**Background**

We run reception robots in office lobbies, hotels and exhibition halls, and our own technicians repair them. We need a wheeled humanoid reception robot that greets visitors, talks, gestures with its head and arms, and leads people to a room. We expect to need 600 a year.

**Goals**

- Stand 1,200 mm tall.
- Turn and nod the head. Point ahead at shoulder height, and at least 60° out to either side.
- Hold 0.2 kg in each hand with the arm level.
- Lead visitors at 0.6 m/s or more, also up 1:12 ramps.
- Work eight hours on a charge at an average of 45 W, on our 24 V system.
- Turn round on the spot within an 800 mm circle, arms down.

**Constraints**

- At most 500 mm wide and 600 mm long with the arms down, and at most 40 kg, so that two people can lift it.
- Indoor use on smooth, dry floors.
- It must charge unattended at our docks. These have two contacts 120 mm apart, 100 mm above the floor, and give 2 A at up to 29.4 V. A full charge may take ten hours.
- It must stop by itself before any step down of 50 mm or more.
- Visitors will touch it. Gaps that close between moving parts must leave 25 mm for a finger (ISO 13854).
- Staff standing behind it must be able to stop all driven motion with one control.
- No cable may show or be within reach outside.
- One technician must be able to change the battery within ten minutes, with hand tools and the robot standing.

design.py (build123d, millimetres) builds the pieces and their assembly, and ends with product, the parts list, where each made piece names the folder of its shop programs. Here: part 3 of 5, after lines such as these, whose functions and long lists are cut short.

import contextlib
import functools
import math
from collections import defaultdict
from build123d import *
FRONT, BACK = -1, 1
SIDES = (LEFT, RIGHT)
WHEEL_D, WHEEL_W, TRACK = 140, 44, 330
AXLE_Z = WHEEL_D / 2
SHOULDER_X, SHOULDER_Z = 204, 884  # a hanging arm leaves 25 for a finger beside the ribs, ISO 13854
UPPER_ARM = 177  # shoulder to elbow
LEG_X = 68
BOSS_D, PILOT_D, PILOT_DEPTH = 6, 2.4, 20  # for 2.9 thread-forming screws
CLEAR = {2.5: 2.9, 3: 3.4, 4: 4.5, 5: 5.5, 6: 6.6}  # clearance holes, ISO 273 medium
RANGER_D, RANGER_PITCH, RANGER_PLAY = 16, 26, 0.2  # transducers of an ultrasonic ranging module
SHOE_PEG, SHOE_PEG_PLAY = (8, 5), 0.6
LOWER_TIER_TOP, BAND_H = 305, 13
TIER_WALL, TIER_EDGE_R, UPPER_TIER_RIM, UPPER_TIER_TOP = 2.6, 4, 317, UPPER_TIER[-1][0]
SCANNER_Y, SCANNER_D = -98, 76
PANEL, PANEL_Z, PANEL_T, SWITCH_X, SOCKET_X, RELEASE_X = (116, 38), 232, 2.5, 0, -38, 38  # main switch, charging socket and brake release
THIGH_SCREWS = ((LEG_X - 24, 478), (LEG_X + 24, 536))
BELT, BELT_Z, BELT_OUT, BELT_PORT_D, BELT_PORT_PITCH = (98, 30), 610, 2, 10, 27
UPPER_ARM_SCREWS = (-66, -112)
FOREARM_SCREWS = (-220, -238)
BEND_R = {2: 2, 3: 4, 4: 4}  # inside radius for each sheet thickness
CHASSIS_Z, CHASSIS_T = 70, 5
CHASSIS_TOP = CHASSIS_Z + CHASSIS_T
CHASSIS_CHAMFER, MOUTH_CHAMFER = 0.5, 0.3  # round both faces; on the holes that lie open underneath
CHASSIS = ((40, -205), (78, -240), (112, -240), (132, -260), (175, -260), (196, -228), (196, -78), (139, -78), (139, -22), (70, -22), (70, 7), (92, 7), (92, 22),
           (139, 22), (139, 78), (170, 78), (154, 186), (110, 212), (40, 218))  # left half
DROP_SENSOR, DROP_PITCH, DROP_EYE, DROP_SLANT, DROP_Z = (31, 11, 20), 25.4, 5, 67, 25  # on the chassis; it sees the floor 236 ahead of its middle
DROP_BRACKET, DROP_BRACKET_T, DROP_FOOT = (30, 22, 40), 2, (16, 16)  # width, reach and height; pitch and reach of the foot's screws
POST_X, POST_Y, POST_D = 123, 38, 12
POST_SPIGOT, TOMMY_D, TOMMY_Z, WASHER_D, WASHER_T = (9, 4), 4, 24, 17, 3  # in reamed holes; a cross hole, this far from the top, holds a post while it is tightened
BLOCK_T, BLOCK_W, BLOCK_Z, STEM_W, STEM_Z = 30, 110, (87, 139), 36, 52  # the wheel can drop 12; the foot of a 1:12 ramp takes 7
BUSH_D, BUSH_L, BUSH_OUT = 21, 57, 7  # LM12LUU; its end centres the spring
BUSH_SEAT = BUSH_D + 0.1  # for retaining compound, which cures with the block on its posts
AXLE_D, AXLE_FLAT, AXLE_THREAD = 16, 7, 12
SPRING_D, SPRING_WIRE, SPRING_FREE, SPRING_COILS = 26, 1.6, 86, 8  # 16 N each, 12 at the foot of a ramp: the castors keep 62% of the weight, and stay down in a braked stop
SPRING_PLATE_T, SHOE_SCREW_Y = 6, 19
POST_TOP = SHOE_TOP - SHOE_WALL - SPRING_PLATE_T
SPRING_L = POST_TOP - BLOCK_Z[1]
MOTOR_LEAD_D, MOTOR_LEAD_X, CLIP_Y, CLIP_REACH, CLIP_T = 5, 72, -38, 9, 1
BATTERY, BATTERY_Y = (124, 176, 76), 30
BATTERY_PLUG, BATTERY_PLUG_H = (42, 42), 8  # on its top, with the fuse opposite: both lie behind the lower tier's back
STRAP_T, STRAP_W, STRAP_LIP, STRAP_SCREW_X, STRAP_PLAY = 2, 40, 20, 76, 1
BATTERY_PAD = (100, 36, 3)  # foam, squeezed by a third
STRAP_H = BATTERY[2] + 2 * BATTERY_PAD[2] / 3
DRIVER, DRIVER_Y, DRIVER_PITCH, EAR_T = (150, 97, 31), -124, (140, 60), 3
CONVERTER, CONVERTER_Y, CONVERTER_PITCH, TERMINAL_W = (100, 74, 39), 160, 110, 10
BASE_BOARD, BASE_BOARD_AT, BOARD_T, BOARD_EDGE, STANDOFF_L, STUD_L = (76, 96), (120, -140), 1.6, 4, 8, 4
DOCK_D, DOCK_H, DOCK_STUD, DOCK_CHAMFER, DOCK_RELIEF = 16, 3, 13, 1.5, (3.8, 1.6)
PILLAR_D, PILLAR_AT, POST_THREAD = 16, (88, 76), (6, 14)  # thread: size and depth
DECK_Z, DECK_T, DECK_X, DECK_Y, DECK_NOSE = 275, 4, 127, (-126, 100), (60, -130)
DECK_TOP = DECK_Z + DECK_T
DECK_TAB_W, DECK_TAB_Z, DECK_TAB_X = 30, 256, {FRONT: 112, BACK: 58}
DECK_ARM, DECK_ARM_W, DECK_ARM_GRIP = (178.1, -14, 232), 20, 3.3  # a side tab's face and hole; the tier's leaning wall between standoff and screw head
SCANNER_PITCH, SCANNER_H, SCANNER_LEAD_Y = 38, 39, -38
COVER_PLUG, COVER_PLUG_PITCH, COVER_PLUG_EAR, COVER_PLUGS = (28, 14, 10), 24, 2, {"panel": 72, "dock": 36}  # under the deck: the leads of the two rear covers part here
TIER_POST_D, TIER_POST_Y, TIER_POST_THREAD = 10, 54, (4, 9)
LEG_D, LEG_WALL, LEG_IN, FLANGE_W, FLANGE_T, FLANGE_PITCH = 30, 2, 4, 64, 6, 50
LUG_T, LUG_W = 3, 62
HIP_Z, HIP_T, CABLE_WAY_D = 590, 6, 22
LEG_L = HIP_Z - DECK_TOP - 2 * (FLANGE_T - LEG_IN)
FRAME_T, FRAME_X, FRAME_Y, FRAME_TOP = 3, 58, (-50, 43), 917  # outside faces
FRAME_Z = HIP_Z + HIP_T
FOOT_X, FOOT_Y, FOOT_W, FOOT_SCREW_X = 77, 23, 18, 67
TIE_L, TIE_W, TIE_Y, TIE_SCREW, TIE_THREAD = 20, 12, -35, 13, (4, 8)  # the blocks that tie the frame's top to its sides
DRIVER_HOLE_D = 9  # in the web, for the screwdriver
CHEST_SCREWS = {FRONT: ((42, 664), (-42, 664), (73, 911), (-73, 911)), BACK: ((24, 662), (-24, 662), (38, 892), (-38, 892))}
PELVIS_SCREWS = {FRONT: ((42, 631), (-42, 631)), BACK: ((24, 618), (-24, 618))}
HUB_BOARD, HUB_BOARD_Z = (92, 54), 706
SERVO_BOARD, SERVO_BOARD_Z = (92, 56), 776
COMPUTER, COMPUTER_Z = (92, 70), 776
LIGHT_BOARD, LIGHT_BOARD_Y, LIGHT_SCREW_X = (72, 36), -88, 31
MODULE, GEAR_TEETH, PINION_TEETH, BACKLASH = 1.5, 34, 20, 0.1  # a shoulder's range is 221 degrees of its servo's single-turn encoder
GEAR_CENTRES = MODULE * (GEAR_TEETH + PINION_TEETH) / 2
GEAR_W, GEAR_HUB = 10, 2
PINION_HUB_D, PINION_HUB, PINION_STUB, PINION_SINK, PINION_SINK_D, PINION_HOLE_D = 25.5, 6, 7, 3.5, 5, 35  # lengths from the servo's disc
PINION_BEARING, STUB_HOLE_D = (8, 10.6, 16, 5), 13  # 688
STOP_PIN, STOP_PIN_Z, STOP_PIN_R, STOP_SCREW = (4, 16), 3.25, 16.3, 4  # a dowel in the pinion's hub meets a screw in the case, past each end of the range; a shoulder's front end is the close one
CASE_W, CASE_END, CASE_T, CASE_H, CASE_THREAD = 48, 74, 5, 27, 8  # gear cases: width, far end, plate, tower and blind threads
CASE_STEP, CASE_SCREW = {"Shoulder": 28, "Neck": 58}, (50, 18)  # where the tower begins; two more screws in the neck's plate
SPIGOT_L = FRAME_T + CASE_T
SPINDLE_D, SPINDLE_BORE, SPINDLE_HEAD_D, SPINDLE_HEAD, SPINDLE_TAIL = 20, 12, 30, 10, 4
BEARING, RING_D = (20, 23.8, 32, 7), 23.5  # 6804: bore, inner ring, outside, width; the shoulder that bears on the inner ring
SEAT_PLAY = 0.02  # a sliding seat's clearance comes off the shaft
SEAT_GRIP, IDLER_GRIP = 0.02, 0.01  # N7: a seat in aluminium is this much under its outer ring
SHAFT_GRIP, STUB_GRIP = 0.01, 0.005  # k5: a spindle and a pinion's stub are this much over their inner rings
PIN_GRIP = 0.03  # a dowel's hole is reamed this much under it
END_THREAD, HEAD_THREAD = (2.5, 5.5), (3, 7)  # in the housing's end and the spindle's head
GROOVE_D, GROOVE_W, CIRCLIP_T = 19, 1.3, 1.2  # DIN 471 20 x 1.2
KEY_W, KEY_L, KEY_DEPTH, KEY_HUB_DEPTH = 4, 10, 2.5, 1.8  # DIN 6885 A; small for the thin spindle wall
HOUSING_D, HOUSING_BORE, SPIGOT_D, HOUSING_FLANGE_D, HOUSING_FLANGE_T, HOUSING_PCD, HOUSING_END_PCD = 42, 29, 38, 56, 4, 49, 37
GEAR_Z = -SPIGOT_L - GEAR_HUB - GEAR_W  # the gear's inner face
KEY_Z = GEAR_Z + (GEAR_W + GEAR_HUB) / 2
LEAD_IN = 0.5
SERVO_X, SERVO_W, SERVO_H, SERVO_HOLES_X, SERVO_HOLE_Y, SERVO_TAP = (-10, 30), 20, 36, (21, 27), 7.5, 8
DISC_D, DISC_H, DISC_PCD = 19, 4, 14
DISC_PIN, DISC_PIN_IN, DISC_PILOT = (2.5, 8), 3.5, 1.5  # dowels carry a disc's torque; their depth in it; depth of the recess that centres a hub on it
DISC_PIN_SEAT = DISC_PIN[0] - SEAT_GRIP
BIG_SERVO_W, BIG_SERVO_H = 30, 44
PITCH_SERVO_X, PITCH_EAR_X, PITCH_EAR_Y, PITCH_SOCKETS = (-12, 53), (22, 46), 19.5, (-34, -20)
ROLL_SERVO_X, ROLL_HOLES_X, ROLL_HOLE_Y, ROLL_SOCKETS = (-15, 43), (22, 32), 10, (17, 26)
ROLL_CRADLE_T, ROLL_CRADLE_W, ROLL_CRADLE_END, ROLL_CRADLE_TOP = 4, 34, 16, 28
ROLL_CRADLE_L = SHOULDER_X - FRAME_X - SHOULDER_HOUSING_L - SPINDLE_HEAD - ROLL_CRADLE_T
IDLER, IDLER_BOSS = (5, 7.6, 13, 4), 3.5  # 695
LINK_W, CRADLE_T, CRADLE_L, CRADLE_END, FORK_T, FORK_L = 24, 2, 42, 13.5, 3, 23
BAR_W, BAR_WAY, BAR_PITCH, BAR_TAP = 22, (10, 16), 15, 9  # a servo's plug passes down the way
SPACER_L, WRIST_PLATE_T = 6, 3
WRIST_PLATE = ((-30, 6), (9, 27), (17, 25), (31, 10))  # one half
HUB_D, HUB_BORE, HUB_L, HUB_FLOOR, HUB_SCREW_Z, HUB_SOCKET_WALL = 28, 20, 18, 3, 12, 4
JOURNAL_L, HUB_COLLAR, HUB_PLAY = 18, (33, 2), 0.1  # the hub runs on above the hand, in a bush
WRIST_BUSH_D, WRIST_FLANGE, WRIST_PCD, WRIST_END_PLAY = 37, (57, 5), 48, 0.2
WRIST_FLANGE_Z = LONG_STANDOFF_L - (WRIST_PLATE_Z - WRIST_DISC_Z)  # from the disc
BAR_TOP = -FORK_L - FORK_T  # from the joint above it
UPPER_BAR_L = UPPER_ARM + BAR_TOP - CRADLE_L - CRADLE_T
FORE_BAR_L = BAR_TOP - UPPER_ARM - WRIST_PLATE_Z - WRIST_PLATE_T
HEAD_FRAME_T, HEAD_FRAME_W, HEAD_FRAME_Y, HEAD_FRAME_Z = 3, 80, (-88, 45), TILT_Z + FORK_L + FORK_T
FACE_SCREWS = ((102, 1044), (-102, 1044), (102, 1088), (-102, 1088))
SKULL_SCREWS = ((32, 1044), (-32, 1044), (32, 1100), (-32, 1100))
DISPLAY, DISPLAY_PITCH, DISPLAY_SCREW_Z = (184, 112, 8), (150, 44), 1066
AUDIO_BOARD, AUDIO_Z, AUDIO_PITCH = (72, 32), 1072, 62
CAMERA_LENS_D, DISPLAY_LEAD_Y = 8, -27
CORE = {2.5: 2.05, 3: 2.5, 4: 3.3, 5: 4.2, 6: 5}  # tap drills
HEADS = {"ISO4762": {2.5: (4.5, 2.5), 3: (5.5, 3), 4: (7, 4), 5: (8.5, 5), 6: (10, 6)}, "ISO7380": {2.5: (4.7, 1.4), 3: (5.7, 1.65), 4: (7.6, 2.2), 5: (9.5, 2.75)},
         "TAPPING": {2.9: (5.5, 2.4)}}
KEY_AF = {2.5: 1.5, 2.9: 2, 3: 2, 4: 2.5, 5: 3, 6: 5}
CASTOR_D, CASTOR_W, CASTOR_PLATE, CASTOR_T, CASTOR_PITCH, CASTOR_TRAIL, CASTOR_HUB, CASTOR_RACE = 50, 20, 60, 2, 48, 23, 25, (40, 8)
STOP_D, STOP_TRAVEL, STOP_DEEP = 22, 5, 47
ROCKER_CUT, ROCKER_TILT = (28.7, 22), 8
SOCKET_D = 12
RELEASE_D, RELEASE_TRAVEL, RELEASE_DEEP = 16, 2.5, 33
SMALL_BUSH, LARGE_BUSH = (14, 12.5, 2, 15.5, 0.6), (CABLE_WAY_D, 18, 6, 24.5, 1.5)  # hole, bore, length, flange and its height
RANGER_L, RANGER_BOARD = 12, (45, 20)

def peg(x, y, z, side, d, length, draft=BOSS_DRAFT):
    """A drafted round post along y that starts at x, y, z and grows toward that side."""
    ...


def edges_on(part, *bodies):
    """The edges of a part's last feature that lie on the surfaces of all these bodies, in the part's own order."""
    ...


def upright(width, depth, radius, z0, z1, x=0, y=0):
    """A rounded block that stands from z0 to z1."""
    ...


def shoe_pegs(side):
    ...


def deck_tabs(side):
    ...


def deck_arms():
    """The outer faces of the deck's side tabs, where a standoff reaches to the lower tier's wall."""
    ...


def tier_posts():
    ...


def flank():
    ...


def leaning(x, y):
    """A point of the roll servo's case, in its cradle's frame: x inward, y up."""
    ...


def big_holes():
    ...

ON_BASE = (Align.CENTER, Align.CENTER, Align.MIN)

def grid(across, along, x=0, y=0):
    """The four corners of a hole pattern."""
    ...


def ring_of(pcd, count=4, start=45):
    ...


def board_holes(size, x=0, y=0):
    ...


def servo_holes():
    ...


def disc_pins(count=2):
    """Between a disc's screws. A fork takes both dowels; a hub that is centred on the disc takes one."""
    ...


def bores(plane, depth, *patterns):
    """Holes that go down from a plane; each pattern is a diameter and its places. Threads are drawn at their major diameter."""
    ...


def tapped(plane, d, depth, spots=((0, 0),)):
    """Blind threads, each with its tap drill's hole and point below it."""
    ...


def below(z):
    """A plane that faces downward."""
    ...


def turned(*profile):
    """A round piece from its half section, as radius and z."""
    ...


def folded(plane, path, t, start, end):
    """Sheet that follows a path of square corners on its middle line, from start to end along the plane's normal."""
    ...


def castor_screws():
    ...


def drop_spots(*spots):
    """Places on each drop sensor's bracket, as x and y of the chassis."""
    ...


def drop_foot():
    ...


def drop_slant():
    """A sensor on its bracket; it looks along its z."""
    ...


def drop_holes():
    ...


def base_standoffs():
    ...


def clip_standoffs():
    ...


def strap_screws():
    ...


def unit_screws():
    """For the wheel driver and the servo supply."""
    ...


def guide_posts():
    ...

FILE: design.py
def pillars():
    return grid(2 * PILLAR_AT[0], 2 * PILLAR_AT[1])


def open_chassis_holes():
    """The diameters and places of the holes that nothing covers from below."""
    return (3, drop_spots(*drop_foot()) + base_standoffs() + clip_standoffs()), (4, strap_screws() + unit_screws()), (SHOE_PEG[0] + SHOE_PEG_PLAY, shoe_pegs(FRONT) + shoe_pegs(BACK))


def make_chassis(chamfered=True):
    top = Plane.XY.offset(CHASSIS_T)
    with BuildPart() as plate:
        with BuildSketch() as plan:
            Polygon(*CHASSIS, *[(-x, y) for x, y in CHASSIS[::-1]], align=None)
            fillet(plan.vertices(), 4)
        extrude(amount=CHASSIS_T)
        add(bores(top, CHASSIS_T, *open_chassis_holes()), mode=Mode.SUBTRACT)
        if chamfered:
            chamfer(edges_on(plate).group_by(Axis.Z)[0], MOUTH_CHAMFER)
            chamfer([edge for face in plate.faces().filter_by(Plane.XY) for edge in face.outer_wire().edges()], CHASSIS_CHAMFER)
        add(bores(top, CHASSIS_T, (5, castor_screws()), (POST_SPIGOT[0], guide_posts()), (CLEAR[6], pillars())), mode=Mode.SUBTRACT)
    return plate.part


def make_drop_bracket():
    """An angle that holds a drop sensor aslant, so that it sees an edge well before a castor reaches it."""
    (width, reach, height), t = DROP_BRACKET, DROP_BRACKET_T
    leg = (DROP_SENSOR[1] + t) / 2
    with BuildPart() as bracket:
        add(folded(Plane.YZ, ((reach, t / 2), (leg, t / 2), (leg, height)), t, -width / 2, width / 2))
        add(bores(Plane.XY.offset(t), t, (CLEAR[3], drop_foot())), mode=Mode.SUBTRACT)
        add([peg(*(drop_slant() * Pos(spot)).position, BACK, 3, leg + t, 0) for spot in drop_holes()], mode=Mode.SUBTRACT)
    return bracket.part


def post(d, length, thread, depth):
    """A round bar, tapped at both ends."""
    with BuildPart() as bar:
        Cylinder(d / 2, length, align=ON_BASE)
        chamfer(bar.edges().filter_by(GeomType.CIRCLE), LEAD_IN)
        add(tapped(Plane.XY.offset(length), thread, depth) + tapped(below(0), thread, depth), mode=Mode.SUBTRACT)
    return bar.part


def tommy_hole(length):
    return peg(0, PILLAR_D, length - TOMMY_Z, FRONT, TOMMY_D, 2 * PILLAR_D, 0)


def guide_post_end():
    """From the shoulder outward."""
    c, r, spigot = LEAD_IN, POST_D / 2, (POST_SPIGOT[0] - SEAT_PLAY) / 2
    return (r, -c), (r - c, 0), (spigot, 0), (spigot, POST_SPIGOT[1] - c), (spigot - c, POST_SPIGOT[1])

def make_guide_post():
    """Its spigots stand in reamed holes of the chassis and the spring plate."""
    length, over, end = POST_TOP - CHASSIS_TOP, POST_SPIGOT[1], guide_post_end()
    with BuildPart() as bar:
        add(turned((0, -over), *[(r, -z) for r, z in end[::-1]], *[(r, length + z) for r, z in end], (0, length + over)))
        add(tapped(Plane.XY.offset(length + over), *POST_THREAD) + tapped(below(-over), *POST_THREAD) + [tommy_hole(length)], mode=Mode.SUBTRACT)
    return bar.part


def make_pillar():
    with BuildPart() as bar:
        add(post(PILLAR_D, DECK_Z - CHASSIS_TOP, *POST_THREAD))
        add(tommy_hole(DECK_Z - CHASSIS_TOP), mode=Mode.SUBTRACT)
    return bar.part


def make_tier_post():
    return post(TIER_POST_D, UPPER_TIER_TOP - TIER_WALL - DECK_TOP, *TIER_POST_THREAD)


def make_wheel_block():
    """Rides on two posts and holds a hub motor's axle, which runs along x through the origin."""
    low, high, stem = (z - AXLE_Z for z in (*BLOCK_Z, STEM_Z))
    bushes = [(0, side * POST_Y) for side in SIDES]
    with BuildPart() as block:
        with BuildSketch(Plane.YZ) as side:
            half = ((STEM_W / 2, stem), (STEM_W / 2, low), (BLOCK_W / 2, low), (BLOCK_W / 2, high))
            Polygon(*half, *[(-y, z) for y, z in half[::-1]], align=None)
            fillet(side.vertices().filter_by(lambda v: v.Y == low and abs(v.X) < POST_Y), 5.5)
            Circle((AXLE_D + 0.1) / 2, mode=Mode.SUBTRACT)
        extrude(amount=BLOCK_T / 2, both=True)
        with Locations(Plane.XY.offset(high)), Locations(*bushes):
            CounterSinkHole(BUSH_SEAT / 2, BUSH_SEAT / 2 + LEAD_IN, BUSH_L - BUSH_OUT, 90)  # seats for the ball bushes
            Hole(POST_D / 2 + 1, high - low)
        add(bores(below(stem), -stem, (6, [(0, 0)])), mode=Mode.SUBTRACT)  # set screw on the axle's flat
    return block.part


def make_spring():
    """Drawn as the room that its coils take"""
    with BuildPart() as spring:
        Cylinder(SPRING_D / 2, SPRING_L, align=ON_BASE)
        Hole(SPRING_D / 2 - SPRING_WIRE)
    return spring.part


def make_spring_plate():
    """Ties two guide posts, takes their springs and carries the shoe cover."""
    with BuildPart() as plate:
        with BuildSketch():
            SlotCenterToCenter(2 * POST_Y, SPRING_D, rotation=90)
        extrude(amount=SPRING_PLATE_T)
        add(bores(Plane.XY.offset(SPRING_PLATE_T), SPRING_PLATE_T, (POST_SPIGOT[0], [(0, side * POST_Y) for side in SIDES]),
                  (4, [(0, side * SHOE_SCREW_Y) for side in SIDES]), (3, [(0, 0)])), mode=Mode.SUBTRACT)
    return plate.part


def make_battery_strap():
    """A hat over the battery, with a lip at each of its ends."""
    t, top = STRAP_T, STRAP_H + STRAP_T / 2
    x, y, toe = (BATTERY[0] + t) / 2 + STRAP_PLAY, (BATTERY[1] + t) / 2 + STRAP_PLAY, STRAP_SCREW_X + 8
    with BuildPart() as strap:
        add(folded(Plane.XZ, ((-toe, t / 2), (-x, t / 2), (-x, top), (x, top), (x, t / 2), (toe, t / 2)), t, -STRAP_W / 2, STRAP_W / 2))
        add(folded(Plane.YZ, ((-y, top - STRAP_LIP), (-y, top), (y, top), (y, top - STRAP_LIP)), t, -STRAP_W / 2, STRAP_W / 2))
        add(bores(Plane.XY.offset(t), t, (CLEAR[4], [(side * STRAP_SCREW_X, 0) for side in SIDES])), mode=Mode.SUBTRACT)
    return strap.part


def make_dock_contact():
    """A brass button on an M5 stud."""
    r, stud, root, relief = DOCK_D / 2, 5 / 2, DOCK_RELIEF[0] / 2, -DOCK_RELIEF[1]
    return turned((0, DOCK_H), (r - DOCK_CHAMFER, DOCK_H), (r, DOCK_H - DOCK_CHAMFER), (r, 0), (root, 0), (root, relief), (stud, relief),
                  (stud, LEAD_IN - DOCK_STUD), (stud - LEAD_IN, -DOCK_STUD), (0, -DOCK_STUD))


def bare_board(size, holes):
    with BuildPart() as board:
        with BuildSketch():
            Rectangle(*size)
            with Locations(*holes):
                Circle(1.6, mode=Mode.SUBTRACT)
        extrude(amount=BOARD_T)
    return board.part


def make_power_board():
    """Fuses, charging diodes, the two drive relays with their latch, and the brakes' switch."""
    return bare_board(BASE_BOARD, board_holes(BASE_BOARD))


def make_motion_board():
    """Controller of the base: wheel driver, scanner, rangers and drop sensors."""
    return bare_board(BASE_BOARD, board_holes(BASE_BOARD))


def make_hub_board():
    """Controller of the upper body: servo bus, chest sensors and light, and the 3.3 V serial link to the computer."""
    return bare_board(HUB_BOARD, board_holes(HUB_BOARD))


def make_servo_board():
    """Shares out the 12 V: a plug and a resettable fuse for each servo."""
    return bare_board(SERVO_BOARD, board_holes(SERVO_BOARD))


def make_light_board():
    """Lights the emblem."""
    return bare_board(LIGHT_BOARD, [(side * LIGHT_SCREW_X, 0) for side in SIDES])


# ======================================================================== Deck, legs and chest frame

def leg_screws():
    return [spot for side in SIDES for spot in grid(FLANGE_PITCH, FLANGE_PITCH, side * LEG_X)]


def leg_ways():
    return [(side * LEG_X, 0) for side in SIDES]


def deck_ways():
    return leg_ways() + [(0, SCANNER_LEAD_Y)]


def cover_plug_screws():
    return [(0, y + side * COVER_PLUG_PITCH / 2) for y in COVER_PLUGS.values() for side in SIDES]


def foot_screws():
    return grid(2 * FOOT_SCREW_X, 2 * FOOT_Y)


def make_deck():
    """Carries the legs and the scanner; the lower tier hangs on its six tabs."""
    t, bend = DECK_T, DECK_T + BEND_R[DECK_T]
    front, back, tab_z = DECK_Y[0] + bend, DECK_Y[1] - bend, DECK_TAB_Z - DECK_Z
    with BuildPart() as deck:
        with BuildSketch() as plan:
            half = ((DECK_NOSE[0] / 2, DECK_NOSE[1]), (DECK_NOSE[0], front), (DECK_X, front), (DECK_X, back - 30), (DECK_X - 30, back))
            Polygon(*half, *[(-x, y) for x, y in half[::-1]], align=None)
        extrude(amount=t)
        for side, y, hole in ((FRONT, DECK_Y[0], CLEAR[BOSS_D]), (BACK, DECK_Y[1], 3)):
            for x, _ in deck_tabs(side):
                path = ((y - side * 2 * bend, t / 2), (y - side * t / 2, t / 2), (y - side * t / 2, tab_z - 9))
                add(folded(Plane.YZ, path, t, x - DECK_TAB_W / 2, x + DECK_TAB_W / 2))
                add(peg(x, y, tab_z, -side, hole, t, 0), mode=Mode.SUBTRACT)
        x, y, z = DECK_ARM[0] - t / 2, DECK_ARM[1], DECK_ARM[2] - DECK_Z
        for side, seat in zip(SIDES, deck_arms()):
            add(folded(Plane.XZ, ((side * (DECK_X - t), t / 2), (side * x, t / 2), (side * x, z - 9)), t, -y - DECK_ARM_W / 2, -y + DECK_ARM_W / 2))
            add(bores(seat, t, (3, [(-DECK_Z, 0)])), mode=Mode.SUBTRACT)
        add(bores(Plane.XY.offset(t), t, (CLEAR[6], pillars() + leg_screws()), (CLEAR[4], tier_posts()), (CABLE_WAY_D, deck_ways()), (3, cover_plug_screws()),
                  (CLEAR[3], grid(SCANNER_PITCH, SCANNER_PITCH, 0, SCANNER_Y))), mode=Mode.SUBTRACT)
    return deck.part


def make_leg_tube():
    with BuildPart() as tube:
        Cylinder(LEG_D / 2, LEG_L, align=ON_BASE)
        Hole(LEG_D / 2 - LEG_WALL)
    return tube.part


def make_leg_flange():
    with BuildPart() as flange:
        with BuildSketch():
            RectangleRounded(FLANGE_W, FLANGE_W, 8)
        extrude(amount=FLANGE_T)
        add(bores(Plane.XY.offset(FLANGE_T), FLANGE_T, (LEG_D + 0.3, [(0, 0)]), (6, grid(FLANGE_PITCH, FLANGE_PITCH))), mode=Mode.SUBTRACT)
    return flange.part


def make_thigh_lug():
    """Welded on the leg; the thigh's halves are screwed together through it."""
    across, high = (b - a for a, b in zip(*THIGH_SCREWS))
    with BuildPart() as lug:
        with BuildSketch():
            RectangleRounded(LUG_W, high + 14, 4)
        extrude(amount=LUG_T)
        add(bores(Plane.XY.offset(LUG_T), LUG_T, (CLEAR[3], grid(across, high))), mode=Mode.SUBTRACT)
    return lug.part


def make_hip_plate():
    with BuildPart() as plate:
        with BuildSketch():
            RectangleRounded(2 * LEG_X + FLANGE_W, FLANGE_W, 8)
            RectangleRounded(50, 30, 8, mode=Mode.SUBTRACT)
        extrude(amount=HIP_T)
        add(bores(Plane.XY.offset(HIP_T), HIP_T, (CLEAR[6], leg_screws()), (5, foot_screws()), (CABLE_WAY_D, leg_ways())), mode=Mode.SUBTRACT)
    return plate.part


def shoulder_plane(side):
    """On the frame's outer face, with z along the pitch axis and x toward the pinion."""
    return Plane((side * FRAME_X, 0, SHOULDER_Z), (0, 0, -1), (side, 0, 0))


def neck_plane():
    return Plane((0, 0, FRAME_TOP), (0, -1, 0), (0, 0, 1))


def big_ears():
    return [(x, side * PITCH_EAR_Y) for x in PITCH_EAR_X for side in SIDES]


def case_screws():
    return [(CASE_SCREW[0], side * CASE_SCREW[1]) for side in SIDES]


def web_standoffs():
    return board_holes(HUB_BOARD, 0, HUB_BOARD_Z), board_holes(SERVO_BOARD, 0, SERVO_BOARD_Z), board_holes(COMPUTER, 0, COMPUTER_Z)


def tie_screws():
    """In the frame's top."""
    return [(side * (FRAME_X - FRAME_T - TIE_SCREW), TIE_Y) for side in SIDES]


def make_frame_tie():
    """Closes a top corner of the chest frame. It hangs from z = 0, and its end at x = 0 lies on the frame's side."""
    with BuildPart() as tie:
        Box(TIE_L, TIE_W, TIE_W, align=(Align.MAX, Align.CENTER, Align.MAX))
        add(tapped(Plane.YZ, *TIE_THREAD, [(0, -TIE_W / 2)]) + bores(Plane.XY, TIE_W, (TIE_THREAD[0], [(-TIE_SCREW, 0)])), mode=Mode.SUBTRACT)
    return tie.part


def make_chest_frame():
    """One bent sheet: a web at the back, two sides for the shoulders, a top for the neck, feet, and tabs for the chest."""
    t, bend = FRAME_T, FRAME_T + BEND_R[FRAME_T]
    x, front, web, top, foot = FRAME_X - t / 2, FRAME_Y[0] + t / 2, FRAME_Y[1] - t / 2, FRAME_TOP - t / 2, FRAME_Z + t / 2
    edge, flat = FRAME_Y[0] + bend, FRAME_X - bend
    lower, upper = PELVIS_SCREWS[FRONT] + CHEST_SCREWS[FRONT][:2], CHEST_SCREWS[FRONT][2:]
    seat, ears = ((SPIGOT_D + 0.5, [(0, 0)]), (CLEAR[3], ring_of(HOUSING_PCD))), [(GEAR_CENTRES + u, v) for u, v in big_ears()]
    with BuildPart() as frame:
        add(folded(Plane.XY, ((-x, edge), (-x, web), (x, web), (x, edge)), t, FRAME_Z + bend, FRAME_TOP))
        with Locations((0, web, FRAME_TOP)):
            Box(2 * flat, 2 * t, 2 * (bend + t), mode=Mode.SUBTRACT)  # reliefs beside the top's bend
        add([peg(side * (flat - t / 2), FRAME_Y[1], FRAME_TOP - bend - t, FRONT, t, t, 0) for side in SIDES], mode=Mode.SUBTRACT)  # their round roots
        add(folded(Plane.YZ, ((web, top - 3 * bend), (web, top), (-GEAR_CENTRES - 15, top)), t, t - flat, flat - t))
        for side in SIDES:
            for y in (-FOOT_Y, FOOT_Y):
                add(folded(Plane.XZ, ((side * x, foot + 3 * bend), (side * x, foot), (side * FOOT_X, foot)), t, y - FOOT_W / 2, y + FOOT_W / 2))
            add(folded(Plane.XY, ((side * x, edge + bend), (side * x, front), (side * (lower[0][0] - 8), front)), t, lower[0][1] - 8, lower[-1][1] + 8))
            add(folded(Plane.XY, ((side * x, edge + bend), (side * x, front), (side * (upper[0][0] + 7), front)), t, 2 * upper[0][1] - FRAME_TOP, FRAME_TOP))
            add(bores(shoulder_plane(side), t, *seat, (PINION_HOLE_D, [(GEAR_CENTRES, 0)]), (CLEAR[3], ears[:2]), (3, ears[2:])), mode=Mode.SUBTRACT)
        add(bores(Plane.YZ.offset(FRAME_X), 2 * FRAME_X, (CLEAR[4], [(TIE_Y, FRAME_TOP - t - TIE_W / 2)])) + bores(Plane.XY.offset(FRAME_TOP), t, (CLEAR[4], tie_screws())), mode=Mode.SUBTRACT)
        with BuildSketch(Plane.YZ):
            with Locations((0, FRAME_Z + bend)):
                RectangleRounded(2 * FOOT_Y - FOOT_W, 70, 10)  # arch for the cables from the legs
            with Locations((-4, 735)):
                RectangleRounded(44, 80, 10)  # window for the shoulder servo's lead
        extrude(amount=FRAME_X, both=True, mode=Mode.SUBTRACT)
        with BuildSketch(Plane.XZ.offset(-FRAME_Y[1])):
            with Locations((0, COMPUTER_Z + COMPUTER[1] / 2 - 2)):
                RectangleRounded(78, 50, 4, align=(Align.CENTER, Align.MIN))  # for the stop button and the computer's plugs
        extrude(amount=t, mode=Mode.SUBTRACT)
        add(bores(neck_plane(), t, *seat, (STUB_HOLE_D, [(GEAR_CENTRES, 0)]), (CLEAR[3], case_screws())), mode=Mode.SUBTRACT)
        add(bores(Plane.XY.offset(FRAME_Z + t), t, (CLEAR[5], foot_screws())), mode=Mode.SUBTRACT)
        add(bores(Plane.XZ.offset(-FRAME_Y[0]), t, (CLEAR[3], lower + upper)), mode=Mode.SUBTRACT)
        add(bores(Plane.XZ.offset(t - FRAME_Y[1]), t, (DRIVER_HOLE_D, lower), (3, [*PELVIS_SCREWS[BACK], *CHEST_SCREWS[BACK], *sum(web_standoffs(), [])])), mode=Mode.SUBTRACT)
    return frame.part


# ======================================================================== Spindle joints

def housing_section(length):
    """The outside of a bearing housing, from the spigot to the far end."""
    c, spigot, flange, r = LEAD_IN, (SPIGOT_D - SEAT_PLAY) / 2, HOUSING_FLANGE_D / 2, HOUSING_D / 2
    return ((spigot - c, -SPIGOT_L), (spigot, c - SPIGOT_L), (spigot, 0), (flange - c, 0), (flange, c), (flange, HOUSING_FLANGE_T - c), (flange - c, HOUSING_FLANGE_T),
            (r, HOUSING_FLANGE_T), (r, length - c), (r - c, length))


def make_housing(length):
    """Two seats for 6804 bearings, with a shoulder under each outer ring."""
    c, seat, bore, width = LEAD_IN, (BEARING[2] - SEAT_GRIP) / 2, HOUSING_BORE / 2, BEARING[3]
    with BuildPart() as housing:
        add(turned(*housing_section(length), (seat + c, length), (seat, length - c), (seat, length - width), (bore, length - width),
                   (bore, width - SPIGOT_L), (seat, width - SPIGOT_L), (seat, c - SPIGOT_L), (seat + c, -SPIGOT_L)))
        add(bores(Plane.XY.offset(HOUSING_FLANGE_T), HOUSING_FLANGE_T, (CLEAR[3], ring_of(HOUSING_PCD))), mode=Mode.SUBTRACT)
        add(tapped(Plane.XY.offset(length), *END_THREAD, ring_of(HOUSING_END_PCD, 2, 0)), mode=Mode.SUBTRACT)
    return housing.part


def make_spindle(length):
    """Hollow for the cables; its head carries the next servo's cradle."""
    c, r, head, bore = LEAD_IN, (SPINDLE_D + SHAFT_GRIP) / 2, SPINDLE_HEAD_D / 2, SPINDLE_BORE / 2
    slip = (SPINDLE_D - SEAT_PLAY) / 2  # under the gear
    tail, top = GEAR_Z - SPINDLE_TAIL, length + SPINDLE_HEAD
    with BuildPart() as spindle:
        add(turned((bore + c, tail), (slip - c, tail), (slip, tail + c), (slip, GEAR_Z - GROOVE_W), (GROOVE_D / 2, GEAR_Z - GROOVE_W), (GROOVE_D / 2, GEAR_Z), (slip, GEAR_Z),
                   (slip, -SPIGOT_L), (r, -SPIGOT_L), (r, length), (RING_D / 2, length), (RING_D / 2, length + 1), (head, length + 1), (head, top - c), (head - c, top),
                   (bore + c, top), (bore, top - c), (bore, tail + c)))
        with BuildSketch(Plane.YZ.offset(SPINDLE_D / 2 - KEY_DEPTH)):
            with Locations((0, KEY_Z)):
                SlotOverall(KEY_L + 0.1, KEY_W, rotation=90)
        extrude(amount=KEY_W, mode=Mode.SUBTRACT)
        add(tapped(Plane.XY.offset(top), *HEAD_THREAD, grid(BAR_PITCH, BAR_PITCH)), mode=Mode.SUBTRACT)
    return spindle.part


def involute_teeth(teeth):
    """The outline of a 20 degree spur gear, with a tooth on +x."""
    pitch, pressure = MODULE * teeth / 2, math.radians(20)
    base, root, tip = pitch * math.cos(pressure), pitch - 1.25 * MODULE, pitch + MODULE

    def flank(r):
        roll = math.acos(min(base / r, 1))
        return (math.pi * MODULE / 2 - BACKLASH) / (2 * pitch) + math.tan(pressure) - pressure - math.tan(roll) + roll

    def spot(r, angle):
        return Vector(r * math.cos(angle), r * math.sin(angle))

    radii = [root + 0.35 * MODULE + (tip - root - 0.35 * MODULE) * k / 5 for k in range(6)]
    side = [(root, flank(root) + 0.25 * MODULE / root), (root + 0.1 * MODULE, flank(root) + 0.08 * MODULE / root), *((r, flank(r)) for r in radii)]
    edges = []
    for k in range(teeth):
        turn, step = 2 * math.pi * k / teeth, 2 * math.pi / teeth
        up, down = [spot(r, turn - a) for r, a in side], [spot(r, turn + a) for r, a in side[::-1]]
        edges += [Edge.make_spline(up), Edge.make_three_point_arc(up[-1], spot(tip, turn), down[0]), Edge.make_spline(down),
                  Edge.make_three_point_arc(down[-1], spot(root, turn + step / 2), spot(root, turn + step - side[0][1]))]
    return Face(Wire(edges))


def make_gear():
    """Keyed on a spindle; its hub bears on the inner ring. It is timed by its keyway, which points at the pinion with the joint at zero."""
    with BuildPart() as gear:
        extrude(involute_teeth(GEAR_TEETH), GEAR_W)
        Cylinder(RING_D / 2, GEAR_W + GEAR_HUB, align=ON_BASE)
        with Locations((0, 0, GEAR_W + GEAR_HUB)):
            CounterSinkHole(SPINDLE_D / 2, SPINDLE_D / 2 + LEAD_IN, counter_sink_angle=90)
        Box(SPINDLE_D / 2 + KEY_HUB_DEPTH, KEY_W, 4 * GEAR_W, align=(Align.MIN, Align.CENTER, Align.CENTER), mode=Mode.SUBTRACT)
    return gear.part


def disc_recess():
    """The half section of the recess that centres a hub on a servo's disc."""
    r = (DISC_D + SEAT_PLAY) / 2
    return (0, 0), (r, 0), (r, LEAD_IN - DISC_PILOT), (r + LEAD_IN, -DISC_PILOT)


def make_pinion():
    """Piloted, dowelled and screwed on a servo's disc, which ends at z = 0; its stub runs in a bearing of the gear case."""
    c, hub, stub, top = LEAD_IN, PINION_HUB_D / 2, (PINION_BEARING[0] + STUB_GRIP) / 2, PINION_HUB + GEAR_W
    with BuildPart() as pinion:
        add(turned(*disc_recess(), (hub - c, -DISC_PILOT), (hub, c - DISC_PILOT), (hub, top),
                   (stub, top), (stub, top + PINION_STUB - c), (stub - c, top + PINION_STUB), (0, top + PINION_STUB)))
        extrude(Pos(0, 0, PINION_HUB) * involute_teeth(PINION_TEETH), GEAR_W)
        with Locations(Plane.XY.offset(top)), Locations(*ring_of(DISC_PCD)):
            CounterBoreHole(CLEAR[2.5] / 2, PINION_SINK_D / 2, PINION_SINK, top)
        add(bores(Plane.YZ.offset(hub), PINION_HUB_D, (STOP_PIN[0] - PIN_GRIP, [(0, STOP_PIN_Z)])), mode=Mode.SUBTRACT)
        add(bores(Plane.XY.offset(top), top, (DISC_PIN_SEAT, disc_pins(1))), mode=Mode.SUBTRACT)
    return pinion.part


def stop_screw_z(size):
    """In line with the pinion's dowel."""
    return -DISC_H - STOP_PIN_Z if size == "Shoulder" else DISC_H + STOP_PIN_Z - FRAME_T - CASE_H


def gear_case(size, seat_z):
    """Lies inside the frame. The bore for the housing's spigot and the seat of the pinion's bearing are cut in one holding, and set the gears' centres."""
    top, floor = Plane.XY.offset(-FRAME_T), -FRAME_T - CASE_H
    with BuildPart() as case:
        with BuildSketch(top):
            with Locations((-CASE_W / 2, 0)):
                RectangleRounded(CASE_W / 2 + CASE_END, CASE_W, 3, align=(Align.MIN, Align.CENTER))
        extrude(amount=-CASE_H)
        with Locations((CASE_STEP[size], 0, -SPIGOT_L)):
            Box(2 * CASE_END, 2 * CASE_W, CASE_H, align=(Align.MAX, Align.CENTER, Align.MAX), mode=Mode.SUBTRACT)
        with Locations(top):
            CounterSinkHole(SPIGOT_D / 2, SPIGOT_D / 2 + LEAD_IN, CASE_T, 90)
        with Locations((GEAR_CENTRES, 0, seat_z)):
            CounterSinkHole((PINION_BEARING[2] - IDLER_GRIP) / 2, PINION_BEARING[2] / 2 + LEAD_IN, PINION_BEARING[3], 90)
        add(bores(top, CASE_T, (3, ring_of(HOUSING_PCD))) + bores(top, -floor, (STUB_HOLE_D, [(GEAR_CENTRES, 0)])), mode=Mode.SUBTRACT)
        add(bores(Plane.YZ.offset(CASE_END), CASE_END - GEAR_CENTRES - PINION_HUB_D / 2, (STOP_SCREW, [(0, stop_screw_z(size))])), mode=Mode.SUBTRACT)
    return case.part


def make_shoulder_case():
    """The pinion reaches into a pocket, with its bearing in the floor."""
    top = Plane.XY.offset(-FRAME_T)
    with BuildPart() as case:
        add(gear_case("Shoulder", GEAR_Z - 1))
        add(bores(top, 1 - GEAR_Z - FRAME_T, (PINION_HOLE_D, [(GEAR_CENTRES, 0)])), mode=Mode.SUBTRACT)
        add(tapped(top, 3, CASE_THREAD, [(GEAR_CENTRES + u, v) for u, v in big_ears()[:2]]), mode=Mode.SUBTRACT)
    return case.part


def neck_servo_sink():
    """Depth of the counterbores, for screws of 25."""
    return CASE_H + SERVO_TAP - 2 - 25


def make_neck_case():
    """The pinion's bearing sits in the plate, and the servo hangs under the tower."""
    top = Plane.XY.offset(-FRAME_T)
    with BuildPart() as case:
        add(gear_case("Neck", -FRAME_T))
        add(bores(top, CASE_T, (3, case_screws())), mode=Mode.SUBTRACT)
        with Locations(top), Locations(*[(GEAR_CENTRES + u, v) for u, v in servo_holes()]):
            CounterBoreHole(CLEAR[2.5] / 2, PINION_SINK_D / 2, neck_servo_sink(), CASE_H)
    return case.part


# ======================================================================== Links of the arms and the head

def make_cradle():
    """Holds a servo's case by both faces; drawn in the servo's frame."""
    t, leg, base = CRADLE_T, (SERVO_H + CRADLE_T) / 2, CRADLE_L + CRADLE_T / 2
    with BuildPart() as cradle:
        add(folded(Plane.XZ, ((CRADLE_END, leg), (base, leg), (base, -leg), (CRADLE_END, -leg)), t, -LINK_W / 2, LINK_W / 2))
        add(bores(Plane.XY.offset(leg + t), 2 * (leg + t), (CLEAR[2.5], servo_holes())), mode=Mode.SUBTRACT)
        add(bores(Plane.YZ.offset(CRADLE_L + t), t, (CLEAR[3], grid(BAR_PITCH, BAR_PITCH)), (SMALL_BUSH[0], [(0, 0)])), mode=Mode.SUBTRACT)
    return cradle.part


def make_roll_cradle():
    """Carries the whole arm on the shoulder's spindle; drawn about the roll axis, with x inward and y up."""
    t, half, case = ROLL_CRADLE_T, ROLL_CRADLE_W / 2, BIG_SERVO_W / 2
    leg, base, root = (BIG_SERVO_H + t) / 2, ROLL_CRADLE_L + t / 2, ROLL_CRADLE_L - 2 * BEND_R[t]
    ridge = leaning(ROLL_HOLES_X[1], ROLL_HOLE_Y)[0]
    with BuildPart() as cradle:
        add(folded(Plane.XZ, ((root - t, leg), (base, leg), (base, -leg), (root - t, -leg)), t, -half, half))
        with BuildSketch(Plane.XY.offset(leg - t / 2), Plane.XY.offset(-leg - t / 2)):
            Polygon(leaning(ROLL_CRADLE_END, case), leaning(ROLL_CRADLE_END, -case), (root - 3 * t, -half), (root, -half), (root, half), (ridge + 6, ROLL_CRADLE_TOP),
                    (ridge - 5, ROLL_CRADLE_TOP), align=None)
        extrude(amount=t)
        add(bores(Plane.XY.offset(leg + t), 2 * (leg + t), (CLEAR[3], [leaning(*spot) for spot in big_holes()])), mode=Mode.SUBTRACT)
        add(bores(Plane.YZ.offset(ROLL_CRADLE_L + t), t, (CLEAR[3], grid(BAR_PITCH, BAR_PITCH)), (SMALL_BUSH[0], [(0, 0)])), mode=Mode.SUBTRACT)
    return cradle.part


def make_fork(servo_h):
    """Dowelled to the servo's disc, and on an idler bearing opposite; drawn about the servo's axis, with its base toward +x."""
    t, leg, base = FORK_T, (servo_h + FORK_T) / 2 + DISC_H, FORK_L + FORK_T / 2
    with BuildPart() as fork:
        add(folded(Plane.XZ, ((0, leg), (base, leg), (base, -leg), (0, -leg)), t, -LINK_W / 2, LINK_W / 2))
        with Locations((0, 0, leg), (0, 0, -leg)):
            Cylinder(LINK_W / 2, t)
        add(bores(Plane.XY.offset(leg + t / 2), t, (CLEAR[2.5], ring_of(DISC_PCD)), (DISC_PIN_SEAT, disc_pins())), mode=Mode.SUBTRACT)
        add(bores(below(-leg - t / 2), t, (IDLER[2] - IDLER_GRIP, [(0, 0)])), mode=Mode.SUBTRACT)  # reamed seat for a 695 bearing
        add(bores(Plane.YZ.offset(FORK_L + t), t, (CLEAR[3], grid(BAR_PITCH, BAR_PITCH)), (SMALL_BUSH[0], [(0, 0)])), mode=Mode.SUBTRACT)
    return fork.part


def arm_bar(length, heights):
    """An extruded section that hangs from z = 0; its four screw ports are tapped at both ends."""
    ports = grid(BAR_PITCH, BAR_PITCH)
    with BuildPart() as bar:
        with BuildSketch():
            Rectangle(BAR_W, BAR_W)
            SlotOverall(*BAR_WAY[::-1], rotation=90, mode=Mode.SUBTRACT)
            with Locations(*ports):
                Circle(CORE[3] / 2, mode=Mode.SUBTRACT)
        extrude(amount=-length)
        add(bores(Plane.XY, BAR_TAP, (3, ports)) + bores(below(-length), BAR_TAP, (3, ports)), mode=Mode.SUBTRACT)
        add(bores(Plane.XZ.offset(BAR_W / 2), BAR_W, (CLEAR[3], bar_cross_holes(heights))), mode=Mode.SUBTRACT)
    return bar.part


def bar_cross_holes(heights):
    return grid(BAR_PITCH, heights[0] - heights[1], 0, sum(heights) / 2)


def upper_bar_heights():
    return [z - BAR_TOP for z in UPPER_ARM_SCREWS]


def fore_bar_heights():
    return [z + UPPER_ARM - BAR_TOP for z in FOREARM_SCREWS]


def make_upper_bar():
    return arm_bar(UPPER_BAR_L, upper_bar_heights())


def make_fore_bar():
    return arm_bar(FORE_BAR_L, fore_bar_heights())


def wrist_posts():
    return ring_of(WRIST_PCD, 3, 60)


def make_wrist_plate():
    """The wrist servo hangs under it on four spacers, and the wrist's bush on three standoffs."""
    with BuildPart() as plate:
        with BuildSketch() as plan:
            Polygon(*[(x, -y) for x, y in WRIST_PLATE], *WRIST_PLATE[::-1], align=None)
            fillet(plan.vertices(), 3)
        extrude(amount=WRIST_PLATE_T)
        add(bores(Plane.XY.offset(WRIST_PLATE_T), WRIST_PLATE_T, (CLEAR[3], grid(BAR_PITCH, BAR_PITCH)), (CLEAR[2.5], servo_holes()), (3, wrist_posts())), mode=Mode.SUBTRACT)
    return plate.part


def wrist_hub_section():
    """The outside, from the servo's disc to the hand's end."""
    c, r, collar, end = LEAD_IN, (HUB_D - HUB_PLAY) / 2, HUB_COLLAR[0] / 2, JOURNAL_L + HUB_L
    return (collar - c, -DISC_PILOT), (collar, c - DISC_PILOT), (collar, HUB_COLLAR[1]), (r, HUB_COLLAR[1]), (r, end - 2 * c), (r - 2 * c, end)


def make_wrist_hub():
    """A cup, piloted and dowelled on the wrist servo's disc. It runs in the bush, which takes a pull on its collar; the hand slips over its end and is held by two radial screws."""
    bore = HUB_BORE / 2
    with BuildPart() as hub:
        add(turned(*disc_recess(), *wrist_hub_section(), (bore, JOURNAL_L + HUB_L), (bore, HUB_FLOOR), (0, HUB_FLOOR)))
        add(bores(Plane.XY.offset(HUB_FLOOR), HUB_FLOOR, (CLEAR[2.5], ring_of(DISC_PCD)), (DISC_PIN_SEAT, disc_pins(1))), mode=Mode.SUBTRACT)
        add(bores(Plane.YZ.offset(HUB_D / 2), HUB_D, (3, [(0, JOURNAL_L + HUB_SCREW_Z)])), mode=Mode.SUBTRACT)
    return hub.part


def wrist_bush_ends():
    return HUB_COLLAR[1] + WRIST_END_PLAY, JOURNAL_L + 1


def make_wrist_bush():
    """A flanged plain bearing that keeps a handshake off the servo's shaft; drawn in the hub's frame."""
    c, bore, r, flange, (near, far) = LEAD_IN, HUB_D / 2, WRIST_BUSH_D / 2, WRIST_FLANGE[0] / 2, wrist_bush_ends()
    seat, face = WRIST_FLANGE_Z, WRIST_FLANGE_Z + WRIST_FLANGE[1]
    with BuildPart() as bush:
        add(turned((bore, near + c), (bore + c, near), (r, near), (r, seat), (flange, seat), (flange, face), (r, face), (r, far), (bore + c, far), (bore, far - c)))
        add(bores(Plane.XY.offset(face), WRIST_FLANGE[1], (CLEAR[3], wrist_posts())), mode=Mode.SUBTRACT)
    return bush.part


def audio_screws():
    return [(side * AUDIO_PITCH / 2, AUDIO_Z) for side in SIDES]


def make_head_frame():
    """A U on the tilt fork: the display and the face on its front wall, the audio board and the skull on its back wall."""
    t = HEAD_FRAME_T
    front, back, floor = HEAD_FRAME_Y[0] + t / 2, HEAD_FRAME_Y[1] - t / 2, HEAD_FRAME_Z + t / 2
    wall = Plane.XZ.offset(-HEAD_FRAME_Y[0])
    with BuildPart() as frame:
        add(folded(Plane.YZ, ((front, DISPLAY_SCREW_Z), (front, floor), (back, floor), (back, SKULL_SCREWS[-1][1] + 8)), t, -HEAD_FRAME_W / 2, HEAD_FRAME_W / 2))
        with BuildSketch(wall):
            with Locations((0, DISPLAY_SCREW_Z)):
                RectangleRounded(2 * FACE_SCREWS[0][0] + 12, DISPLAY_PITCH[1] + 14, 6)
        extrude(amount=-t)
        with BuildSketch(wall):
            with Locations((0, DISPLAY_SCREW_Z + 2)):
                RectangleRounded(120, 30, 6)  # for the display's plug
        extrude(amount=-t, mode=Mode.SUBTRACT)
        add(bores(Plane.XY.offset(HEAD_FRAME_Z + t), t, (3, grid(BAR_PITCH, BAR_PITCH)), (CABLE_WAY_D, [(0, DISPLAY_LEAD_Y)])), mode=Mode.SUBTRACT)
        add(bores(wall, t, (CLEAR[3], [*FACE_SCREWS, *grid(*DISPLAY_PITCH, 0, DISPLAY_SCREW_Z)])), mode=Mode.SUBTRACT)
        add(bores(Plane.XZ.offset(t - HEAD_FRAME_Y[1]), t, (3, [*SKULL_SCREWS, *audio_screws()])), mode=Mode.SUBTRACT)
    return frame.part

# ======================================================================== Bought parts, drawn by their outsides

def brick(size, x=0, y=0, z=0):
    """A box that stands on x, y, z."""
    return Solid.make_box(*size, Plane((x - size[0] / 2, y - size[1] / 2, z)))


def rod(d, z0, z1, x=0, y=0):
    return Solid.make_cylinder(d / 2, z1 - z0, Plane((x, y, z0)))


def make_screw(kind, d, length):
    across, high = HEADS[kind][d]
    crown = {"ISO4762": 0.45, "ISO7380": 0.25, "TAPPING": 0.33}[kind] * across
    rim = {"ISO4762": 0.9, "ISO7380": 0.2, "TAPPING": 0.55}[kind] * high
    with BuildPart() as screw:
        add(turned((0, -length), (0.38 * d, -length), (d / 2, 0.12 * d - length), (d / 2, 0), (across / 2, 0), (across / 2, rim), (crown, high), (0, high)))
        with BuildSketch(Plane.XY.offset(high)):
            RegularPolygon(KEY_AF[d] / 2, 6, major_radius=False)
        extrude(amount=-0.55 * high, mode=Mode.SUBTRACT)
    return screw.part


def make_set_screw():
    with BuildPart() as screw:
        add(turned((0, -10), (2.4, -10), (3, -9.4), (3, 0), (0, 0)))
        with BuildSketch():
            RegularPolygon(1.5, 6, major_radius=False)
        extrude(amount=-3.9, mode=Mode.SUBTRACT)
    return screw.part


def make_nut(d, across, high):
    with BuildPart() as nut:
        with BuildSketch():
            RegularPolygon(across / 2, 6, major_radius=False)
            Circle(d / 2, mode=Mode.SUBTRACT)
        extrude(amount=high)
    return nut.part


def make_standoff(length):
    with BuildPart() as standoff:
        with BuildSketch():
            RegularPolygon(5.5 / 2, 6, major_radius=False)
        extrude(amount=length)
        add(rod(3, -STUD_L, 0))
        add(rod(3, length - 6, length), mode=Mode.SUBTRACT)
    return standoff.part


def make_sleeve(bore, outside, length):
    """A spacer, a washer, a ball bush or the inner ring of a ball bearing."""
    with BuildPart() as sleeve:
        Cylinder(outside / 2, length, align=ON_BASE)
        Hole(bore / 2)
    return sleeve.part


def make_cable_bush(hole, bore, length, flange, high):
    """Lines a cable's hole; its flange lies on z = 0. The ribs that grip the hole are left off"""
    r = bore / 2
    return turned((r, -length), (hole / 2, -length), (hole / 2, 0), (flange / 2, 0), (flange / 2, high), (r + high, high), (r, 0))


def make_cable_clip():
    """A P-clip, closed; its screw is on the z axis, and the cable runs along y."""
    r = MOTOR_LEAD_D / 2
    with BuildPart() as clip:
        with BuildSketch(Plane.XZ):
            with Locations((4 - CLIP_REACH / 2 - 2, CLIP_T)):
                Rectangle(CLIP_REACH + 4, 2 * CLIP_T)
            with Locations((-CLIP_REACH, r + CLIP_T)):
                Circle(r + CLIP_T)
                Circle(r, mode=Mode.SUBTRACT)
        extrude(amount=4.5, both=True)
        Hole(CLEAR[3] / 2)
    return clip.part


def make_outer_ring(bearing):
    """With its balls and shields, which lie a little inside the faces."""
    _, inner, outside, width = bearing
    r, land = inner / 2 + 0.1, (inner + 2 * outside) / 6
    return turned((r, 0.3), (land, 0.3), (land, 0), (outside / 2, 0), (outside / 2, width), (land, width), (land, width - 0.3), (r, width - 0.3))


def make_dowel(d, length):
    with BuildPart() as dowel:
        Cylinder(d / 2, length, align=ON_BASE)
        chamfer(dowel.edges().filter_by(GeomType.CIRCLE), d / 10)
    return dowel.part


def make_key():
    with BuildPart() as key:
        with BuildSketch():
            SlotOverall(KEY_L, KEY_W)
        extrude(amount=KEY_W)
    return key.part


def make_circlip():
    inner = GROOVE_D / 2
    with BuildPart() as ring:
        with BuildSketch():
            with Locations((0, 0.5)):
                Circle(inner + 2.1)
            with Locations((0, -inner - 2)):
                RectangleRounded(11.6, 4, 1)  # lugs
            Circle(inner, mode=Mode.SUBTRACT)
            Rectangle(3.6, 2 * inner, align=(Align.CENTER, Align.MAX), mode=Mode.SUBTRACT)
            with Locations((3.8, -inner - 1.8), (-3.8, -inner - 1.8)):
                Circle(1, mode=Mode.SUBTRACT)
        extrude(amount=CIRCLIP_T)
    return ring.part


def axle_shoulder():
    """Where the hub motor's axle meets its block, from the middle of the wheel."""
    return POST_X + BLOCK_T / 2 - TRACK / 2


def make_hub_stator():
    """Axle and stator; z points outward, and the flat faces +x."""
    shoulder = axle_shoulder()
    with BuildPart() as stator:
        add([rod(104, -12, 12), rod(24, shoulder, 16), rod(AXLE_D, shoulder - BLOCK_T - AXLE_THREAD, shoulder)])
        add(brick((4, AXLE_D, BLOCK_T + AXLE_THREAD - 4), AXLE_FLAT + 2, 0, shoulder - BLOCK_T - AXLE_THREAD), mode=Mode.SUBTRACT)
    return stator.part


def make_hub_wheel():
    with BuildPart() as wheel:
        Cylinder(WHEEL_D / 2, WHEEL_W)
        fillet(wheel.edges().filter_by(GeomType.CIRCLE), 10)
        add([rod(105, -12.2, 12.2), rod(24.1, -WHEEL_W, 16.2), rod(108, WHEEL_W / 2 - 2, WHEEL_W), rod(108, -WHEEL_W, 2 - WHEEL_W / 2)], mode=Mode.SUBTRACT)
    return wheel.part


def castor_axle():
    return Location((-CASTOR_TRAIL, 0, CASTOR_D / 2 - CHASSIS_Z), (90, 0, 0))


def make_castor_plate():
    race, high = CASTOR_RACE
    floor = -2 * CASTOR_T - high
    with BuildPart() as plate:
        add(upright(CASTOR_PLATE, CASTOR_PLATE, 5, -CASTOR_T, 0))
        add([rod(0.9 * race, -CASTOR_T - 0.48 * high, -CASTOR_T), rod(8, floor - 0.2, -CASTOR_T), rod(11.6, floor - 2, floor - 0.2)])  # race and king pin
        add(bores(Plane.XY, CASTOR_T, (6.2, grid(CASTOR_PITCH, CASTOR_PITCH))), mode=Mode.SUBTRACT)
    return plate.part


def make_castor_fork():
    race, high = CASTOR_RACE
    top, leg = -CASTOR_T - high, (CASTOR_HUB + CASTOR_T) / 2
    axle = castor_axle().position
    with BuildPart() as fork:
        add(folded(Plane.YZ, ((-leg, -CHASSIS_Z), (-leg, top - CASTOR_T / 2), (leg, top - CASTOR_T / 2), (leg, -CHASSIS_Z)), CASTOR_T, -CASTOR_D, CASTOR_D))
        with BuildSketch(Plane.XZ) as side:
            Polygon((-race / 2, top), (axle.X - 8, axle.Z - 8), (axle.X + 6, axle.Z - 8), (race / 2, top - high), (race / 2, top), align=None)
            fillet(side.vertices().group_by(Axis.Y)[0], 6)
        extrude(amount=CASTOR_D, both=True, mode=Mode.INTERSECT)
        add(rod(race, top, top + high / 2))
        Hole(4.1)
        with Locations(castor_axle()):
            Cylinder(3, CASTOR_HUB + 14)
    return fork.part


def make_castor_wheel():
    with BuildPart() as wheel:
        with Locations(castor_axle()):
            Cylinder(CASTOR_D / 2, CASTOR_W)
            fillet(wheel.edges().filter_by(GeomType.CIRCLE), 3)
            Cylinder(7.4, CASTOR_HUB - 0.4)
            Hole(3.1)
    return wheel.part


def make_battery():
    with BuildPart() as pack:
        Box(*BATTERY, align=ON_BASE)
        fillet(pack.edges(), 3)
        add([brick(size, side * BATTERY_PLUG[0], BATTERY_PLUG[1], BATTERY[2]) for side, size in zip(SIDES, ((16, 8, BATTERY_PLUG_H), (24, 12, 14)))])  # XT60 socket, fuse holder
    return pack.part


def make_battery_pad():
    with BuildPart() as pad:
        Box(*BATTERY_PAD, align=ON_BASE)
    return pad.part


def finned_unit(size, plate, holes):
    """A potted unit on a mounting plate, with fins on top between two terminal strips."""
    with BuildPart() as unit:
        add([brick((plate, size[1], EAR_T)), brick(size)])
        with Locations((0, 0, size[2])), GridLocations(8, 0, int(size[0] / 8) - 1, 1):
            Box(4, size[1] - 2 * TERMINAL_W, 10, mode=Mode.SUBTRACT)
        add(bores(Plane.XY.offset(EAR_T), EAR_T, (CLEAR[4], holes)), mode=Mode.SUBTRACT)
    return unit.part


def make_wheel_driver():
    return finned_unit((DRIVER[0] - 22, *DRIVER[1:]), DRIVER[0], grid(*DRIVER_PITCH))


def make_converter():
    return finned_unit(CONVERTER, CONVERTER_PITCH + 10, [(side * CONVERTER_PITCH / 2, 0) for side in SIDES])


def make_cover_plug():
    """A keyed, latching plug in its socket, which has two ears; the leads leave along x. Drawn mated"""
    with BuildPart() as plug:
        add([brick(COVER_PLUG), upright(COVER_PLUG[2], COVER_PLUG_PITCH + 8, 3, 0, COVER_PLUG_EAR)])
        add(bores(Plane.XY.offset(COVER_PLUG_EAR), COVER_PLUG_EAR, (CLEAR[3], [(0, side * COVER_PLUG_PITCH / 2) for side in SIDES])), mode=Mode.SUBTRACT)
    return plug.part


def make_drop_sensor():
    """Looks along +z, at the floor."""
    with BuildPart() as sensor:
        Box(*DROP_SENSOR)
        add([rod(7, DROP_SENSOR[2] / 2 - 0.5, DROP_SENSOR[2], side * 4.5) for side in SIDES], mode=Mode.SUBTRACT)
        add([peg(x, DROP_SENSOR[1], z, FRONT, 3.2, 2 * DROP_SENSOR[1], 0) for x, _, z in drop_holes()], mode=Mode.SUBTRACT)
    return sensor.part


def make_ranger():
    """Two transducers that end at z = 0, on a small board."""
    back = -RANGER_L - BOARD_T
    with BuildPart() as ranger:
        add([brick((*RANGER_BOARD, BOARD_T), z=back), brick((12, 6, 6), z=back - 6)])
        add([rod(RANGER_D, -RANGER_L, 0, side * RANGER_PITCH / 2) for side in SIDES])
        add([rod(RANGER_D - 3, -1.5, 0, side * RANGER_PITCH / 2) for side in SIDES], mode=Mode.SUBTRACT)
    return ranger.part


def make_belt_sensor():
    """Three infrared eyes that end at z = 0, on one board."""
    with BuildPart() as sensor:
        add([brick((2 * BELT_PORT_PITCH + 14, 16, BOARD_T), z=-10 - BOARD_T), brick((12, 6, 5), z=-15 - BOARD_T)])
        add([rod(BELT_PORT_D - RANGER_PLAY, -10, 0, k * BELT_PORT_PITCH) for k in (-1, 0, 1)])
    return sensor.part


def make_scanner():
    r, waist = SCANNER_D / 2, LOWER_TIER_TOP - DECK_TOP
    with BuildPart() as scanner:
        add(turned((0, 0), (r, 0), (r, waist - 2), (r - 3, waist), (r - 4, SCANNER_H - 2), (r - 6, SCANNER_H), (0, SCANNER_H)))
        add(bores(below(0), 6, (3, grid(SCANNER_PITCH, SCANNER_PITCH))), mode=Mode.SUBTRACT)
    return scanner.part


def make_rocker_housing():
    long, wide = ROCKER_CUT
    with BuildPart() as housing:
        add([upright(31, 25, 1, 0, 2.2), brick((long - 0.5, wide - 0.3, 17), z=-17)] + [brick((0.8, 6.3, 9), x, y, -26) for x, y in grid(10, 11, 5)])
        with BuildSketch(Plane.XZ):  # snap wedges
            Polygon((long / 2 - 0.3, -PANEL_T), (long / 2 - 0.3, -11), (long / 2 + 0.5, -PANEL_T - 0.1), align=None)
            mirror(about=Plane.YZ)
        extrude(amount=4.8, both=True)
        add(brick((long - 2.5, wide - 1.7, 10), z=-5.6), mode=Mode.SUBTRACT)
        add(peg(0, wide / 2 - 0.4, 1.1, FRONT, 1.3, wide - 0.8, 0), mode=Mode.SUBTRACT)
    return housing.part


def make_rocker():
    """About its pivot, level."""
    r = ROCKER_CUT[0] / 2 - 1.4
    with BuildPart() as rocker:
        with BuildSketch(Plane.XZ):
            Circle(r)
            Polygon((0, 1.4), (-r, 3.2), (-r, -2), (r, -2), (r, 3.2), align=None, mode=Mode.INTERSECT)
        extrude(amount=ROCKER_CUT[1] / 2 - 1, both=True)
        add(peg(0, ROCKER_CUT[1] / 2 - 0.45, 0, FRONT, 1.2, ROCKER_CUT[1] - 0.9, 0))
    return rocker.part


def make_charging_socket():
    with BuildPart() as socket:
        add([rod(SOCKET_D, -14, 0), rod(13.8, 0, 2)] + [brick((2.2, 0.4, 4.5), 0, y, -18.5) for y in (-4, 0, 4)])
        add(rod(6.3, -8, 2), mode=Mode.SUBTRACT)
        add(rod(2.45, -8, 1))
    return socket.part


def make_release_body():
    with BuildPart() as body:
        add([rod(RELEASE_D + 2, 0, 2), rod(RELEASE_D, -15, 0), rod(RELEASE_D - 2, 7 - RELEASE_DEEP, -15)] + [brick((0.5, 2.8, 7), x, 0, -RELEASE_DEEP) for x in (-4, 0, 4)])
        add(rod(12.2, -0.6 - RELEASE_TRAVEL, 2), mode=Mode.SUBTRACT)
    return body.part


def make_release_button():
    with BuildPart() as button:
        add(rod(12, -0.5, 2.3))
        fillet(button.edges().sort_by(Axis.Z)[-1], 0.25)
    return button.part


def make_stop_body():
    with BuildPart() as body:
        add([rod(29.5, 0, 11), rod(STOP_D, -13, 0)])
        add(rod(18.3, 10 - STOP_TRAVEL, 11), mode=Mode.SUBTRACT)
    return body.part


def make_stop_head():
    with BuildPart() as head:
        add(rod(40, 20, 39))
        fillet(head.edges().group_by(Axis.Z)[-1], 9.5)
        add(rod(18, 10, 20))
    return head.part


def make_stop_contacts():
    with BuildPart() as contacts:
        add([upright(29.5, 29.5, 2, -19, -13), brick((38, 9.7, STOP_DEEP - 19), z=-STOP_DEEP)])
    return contacts.part
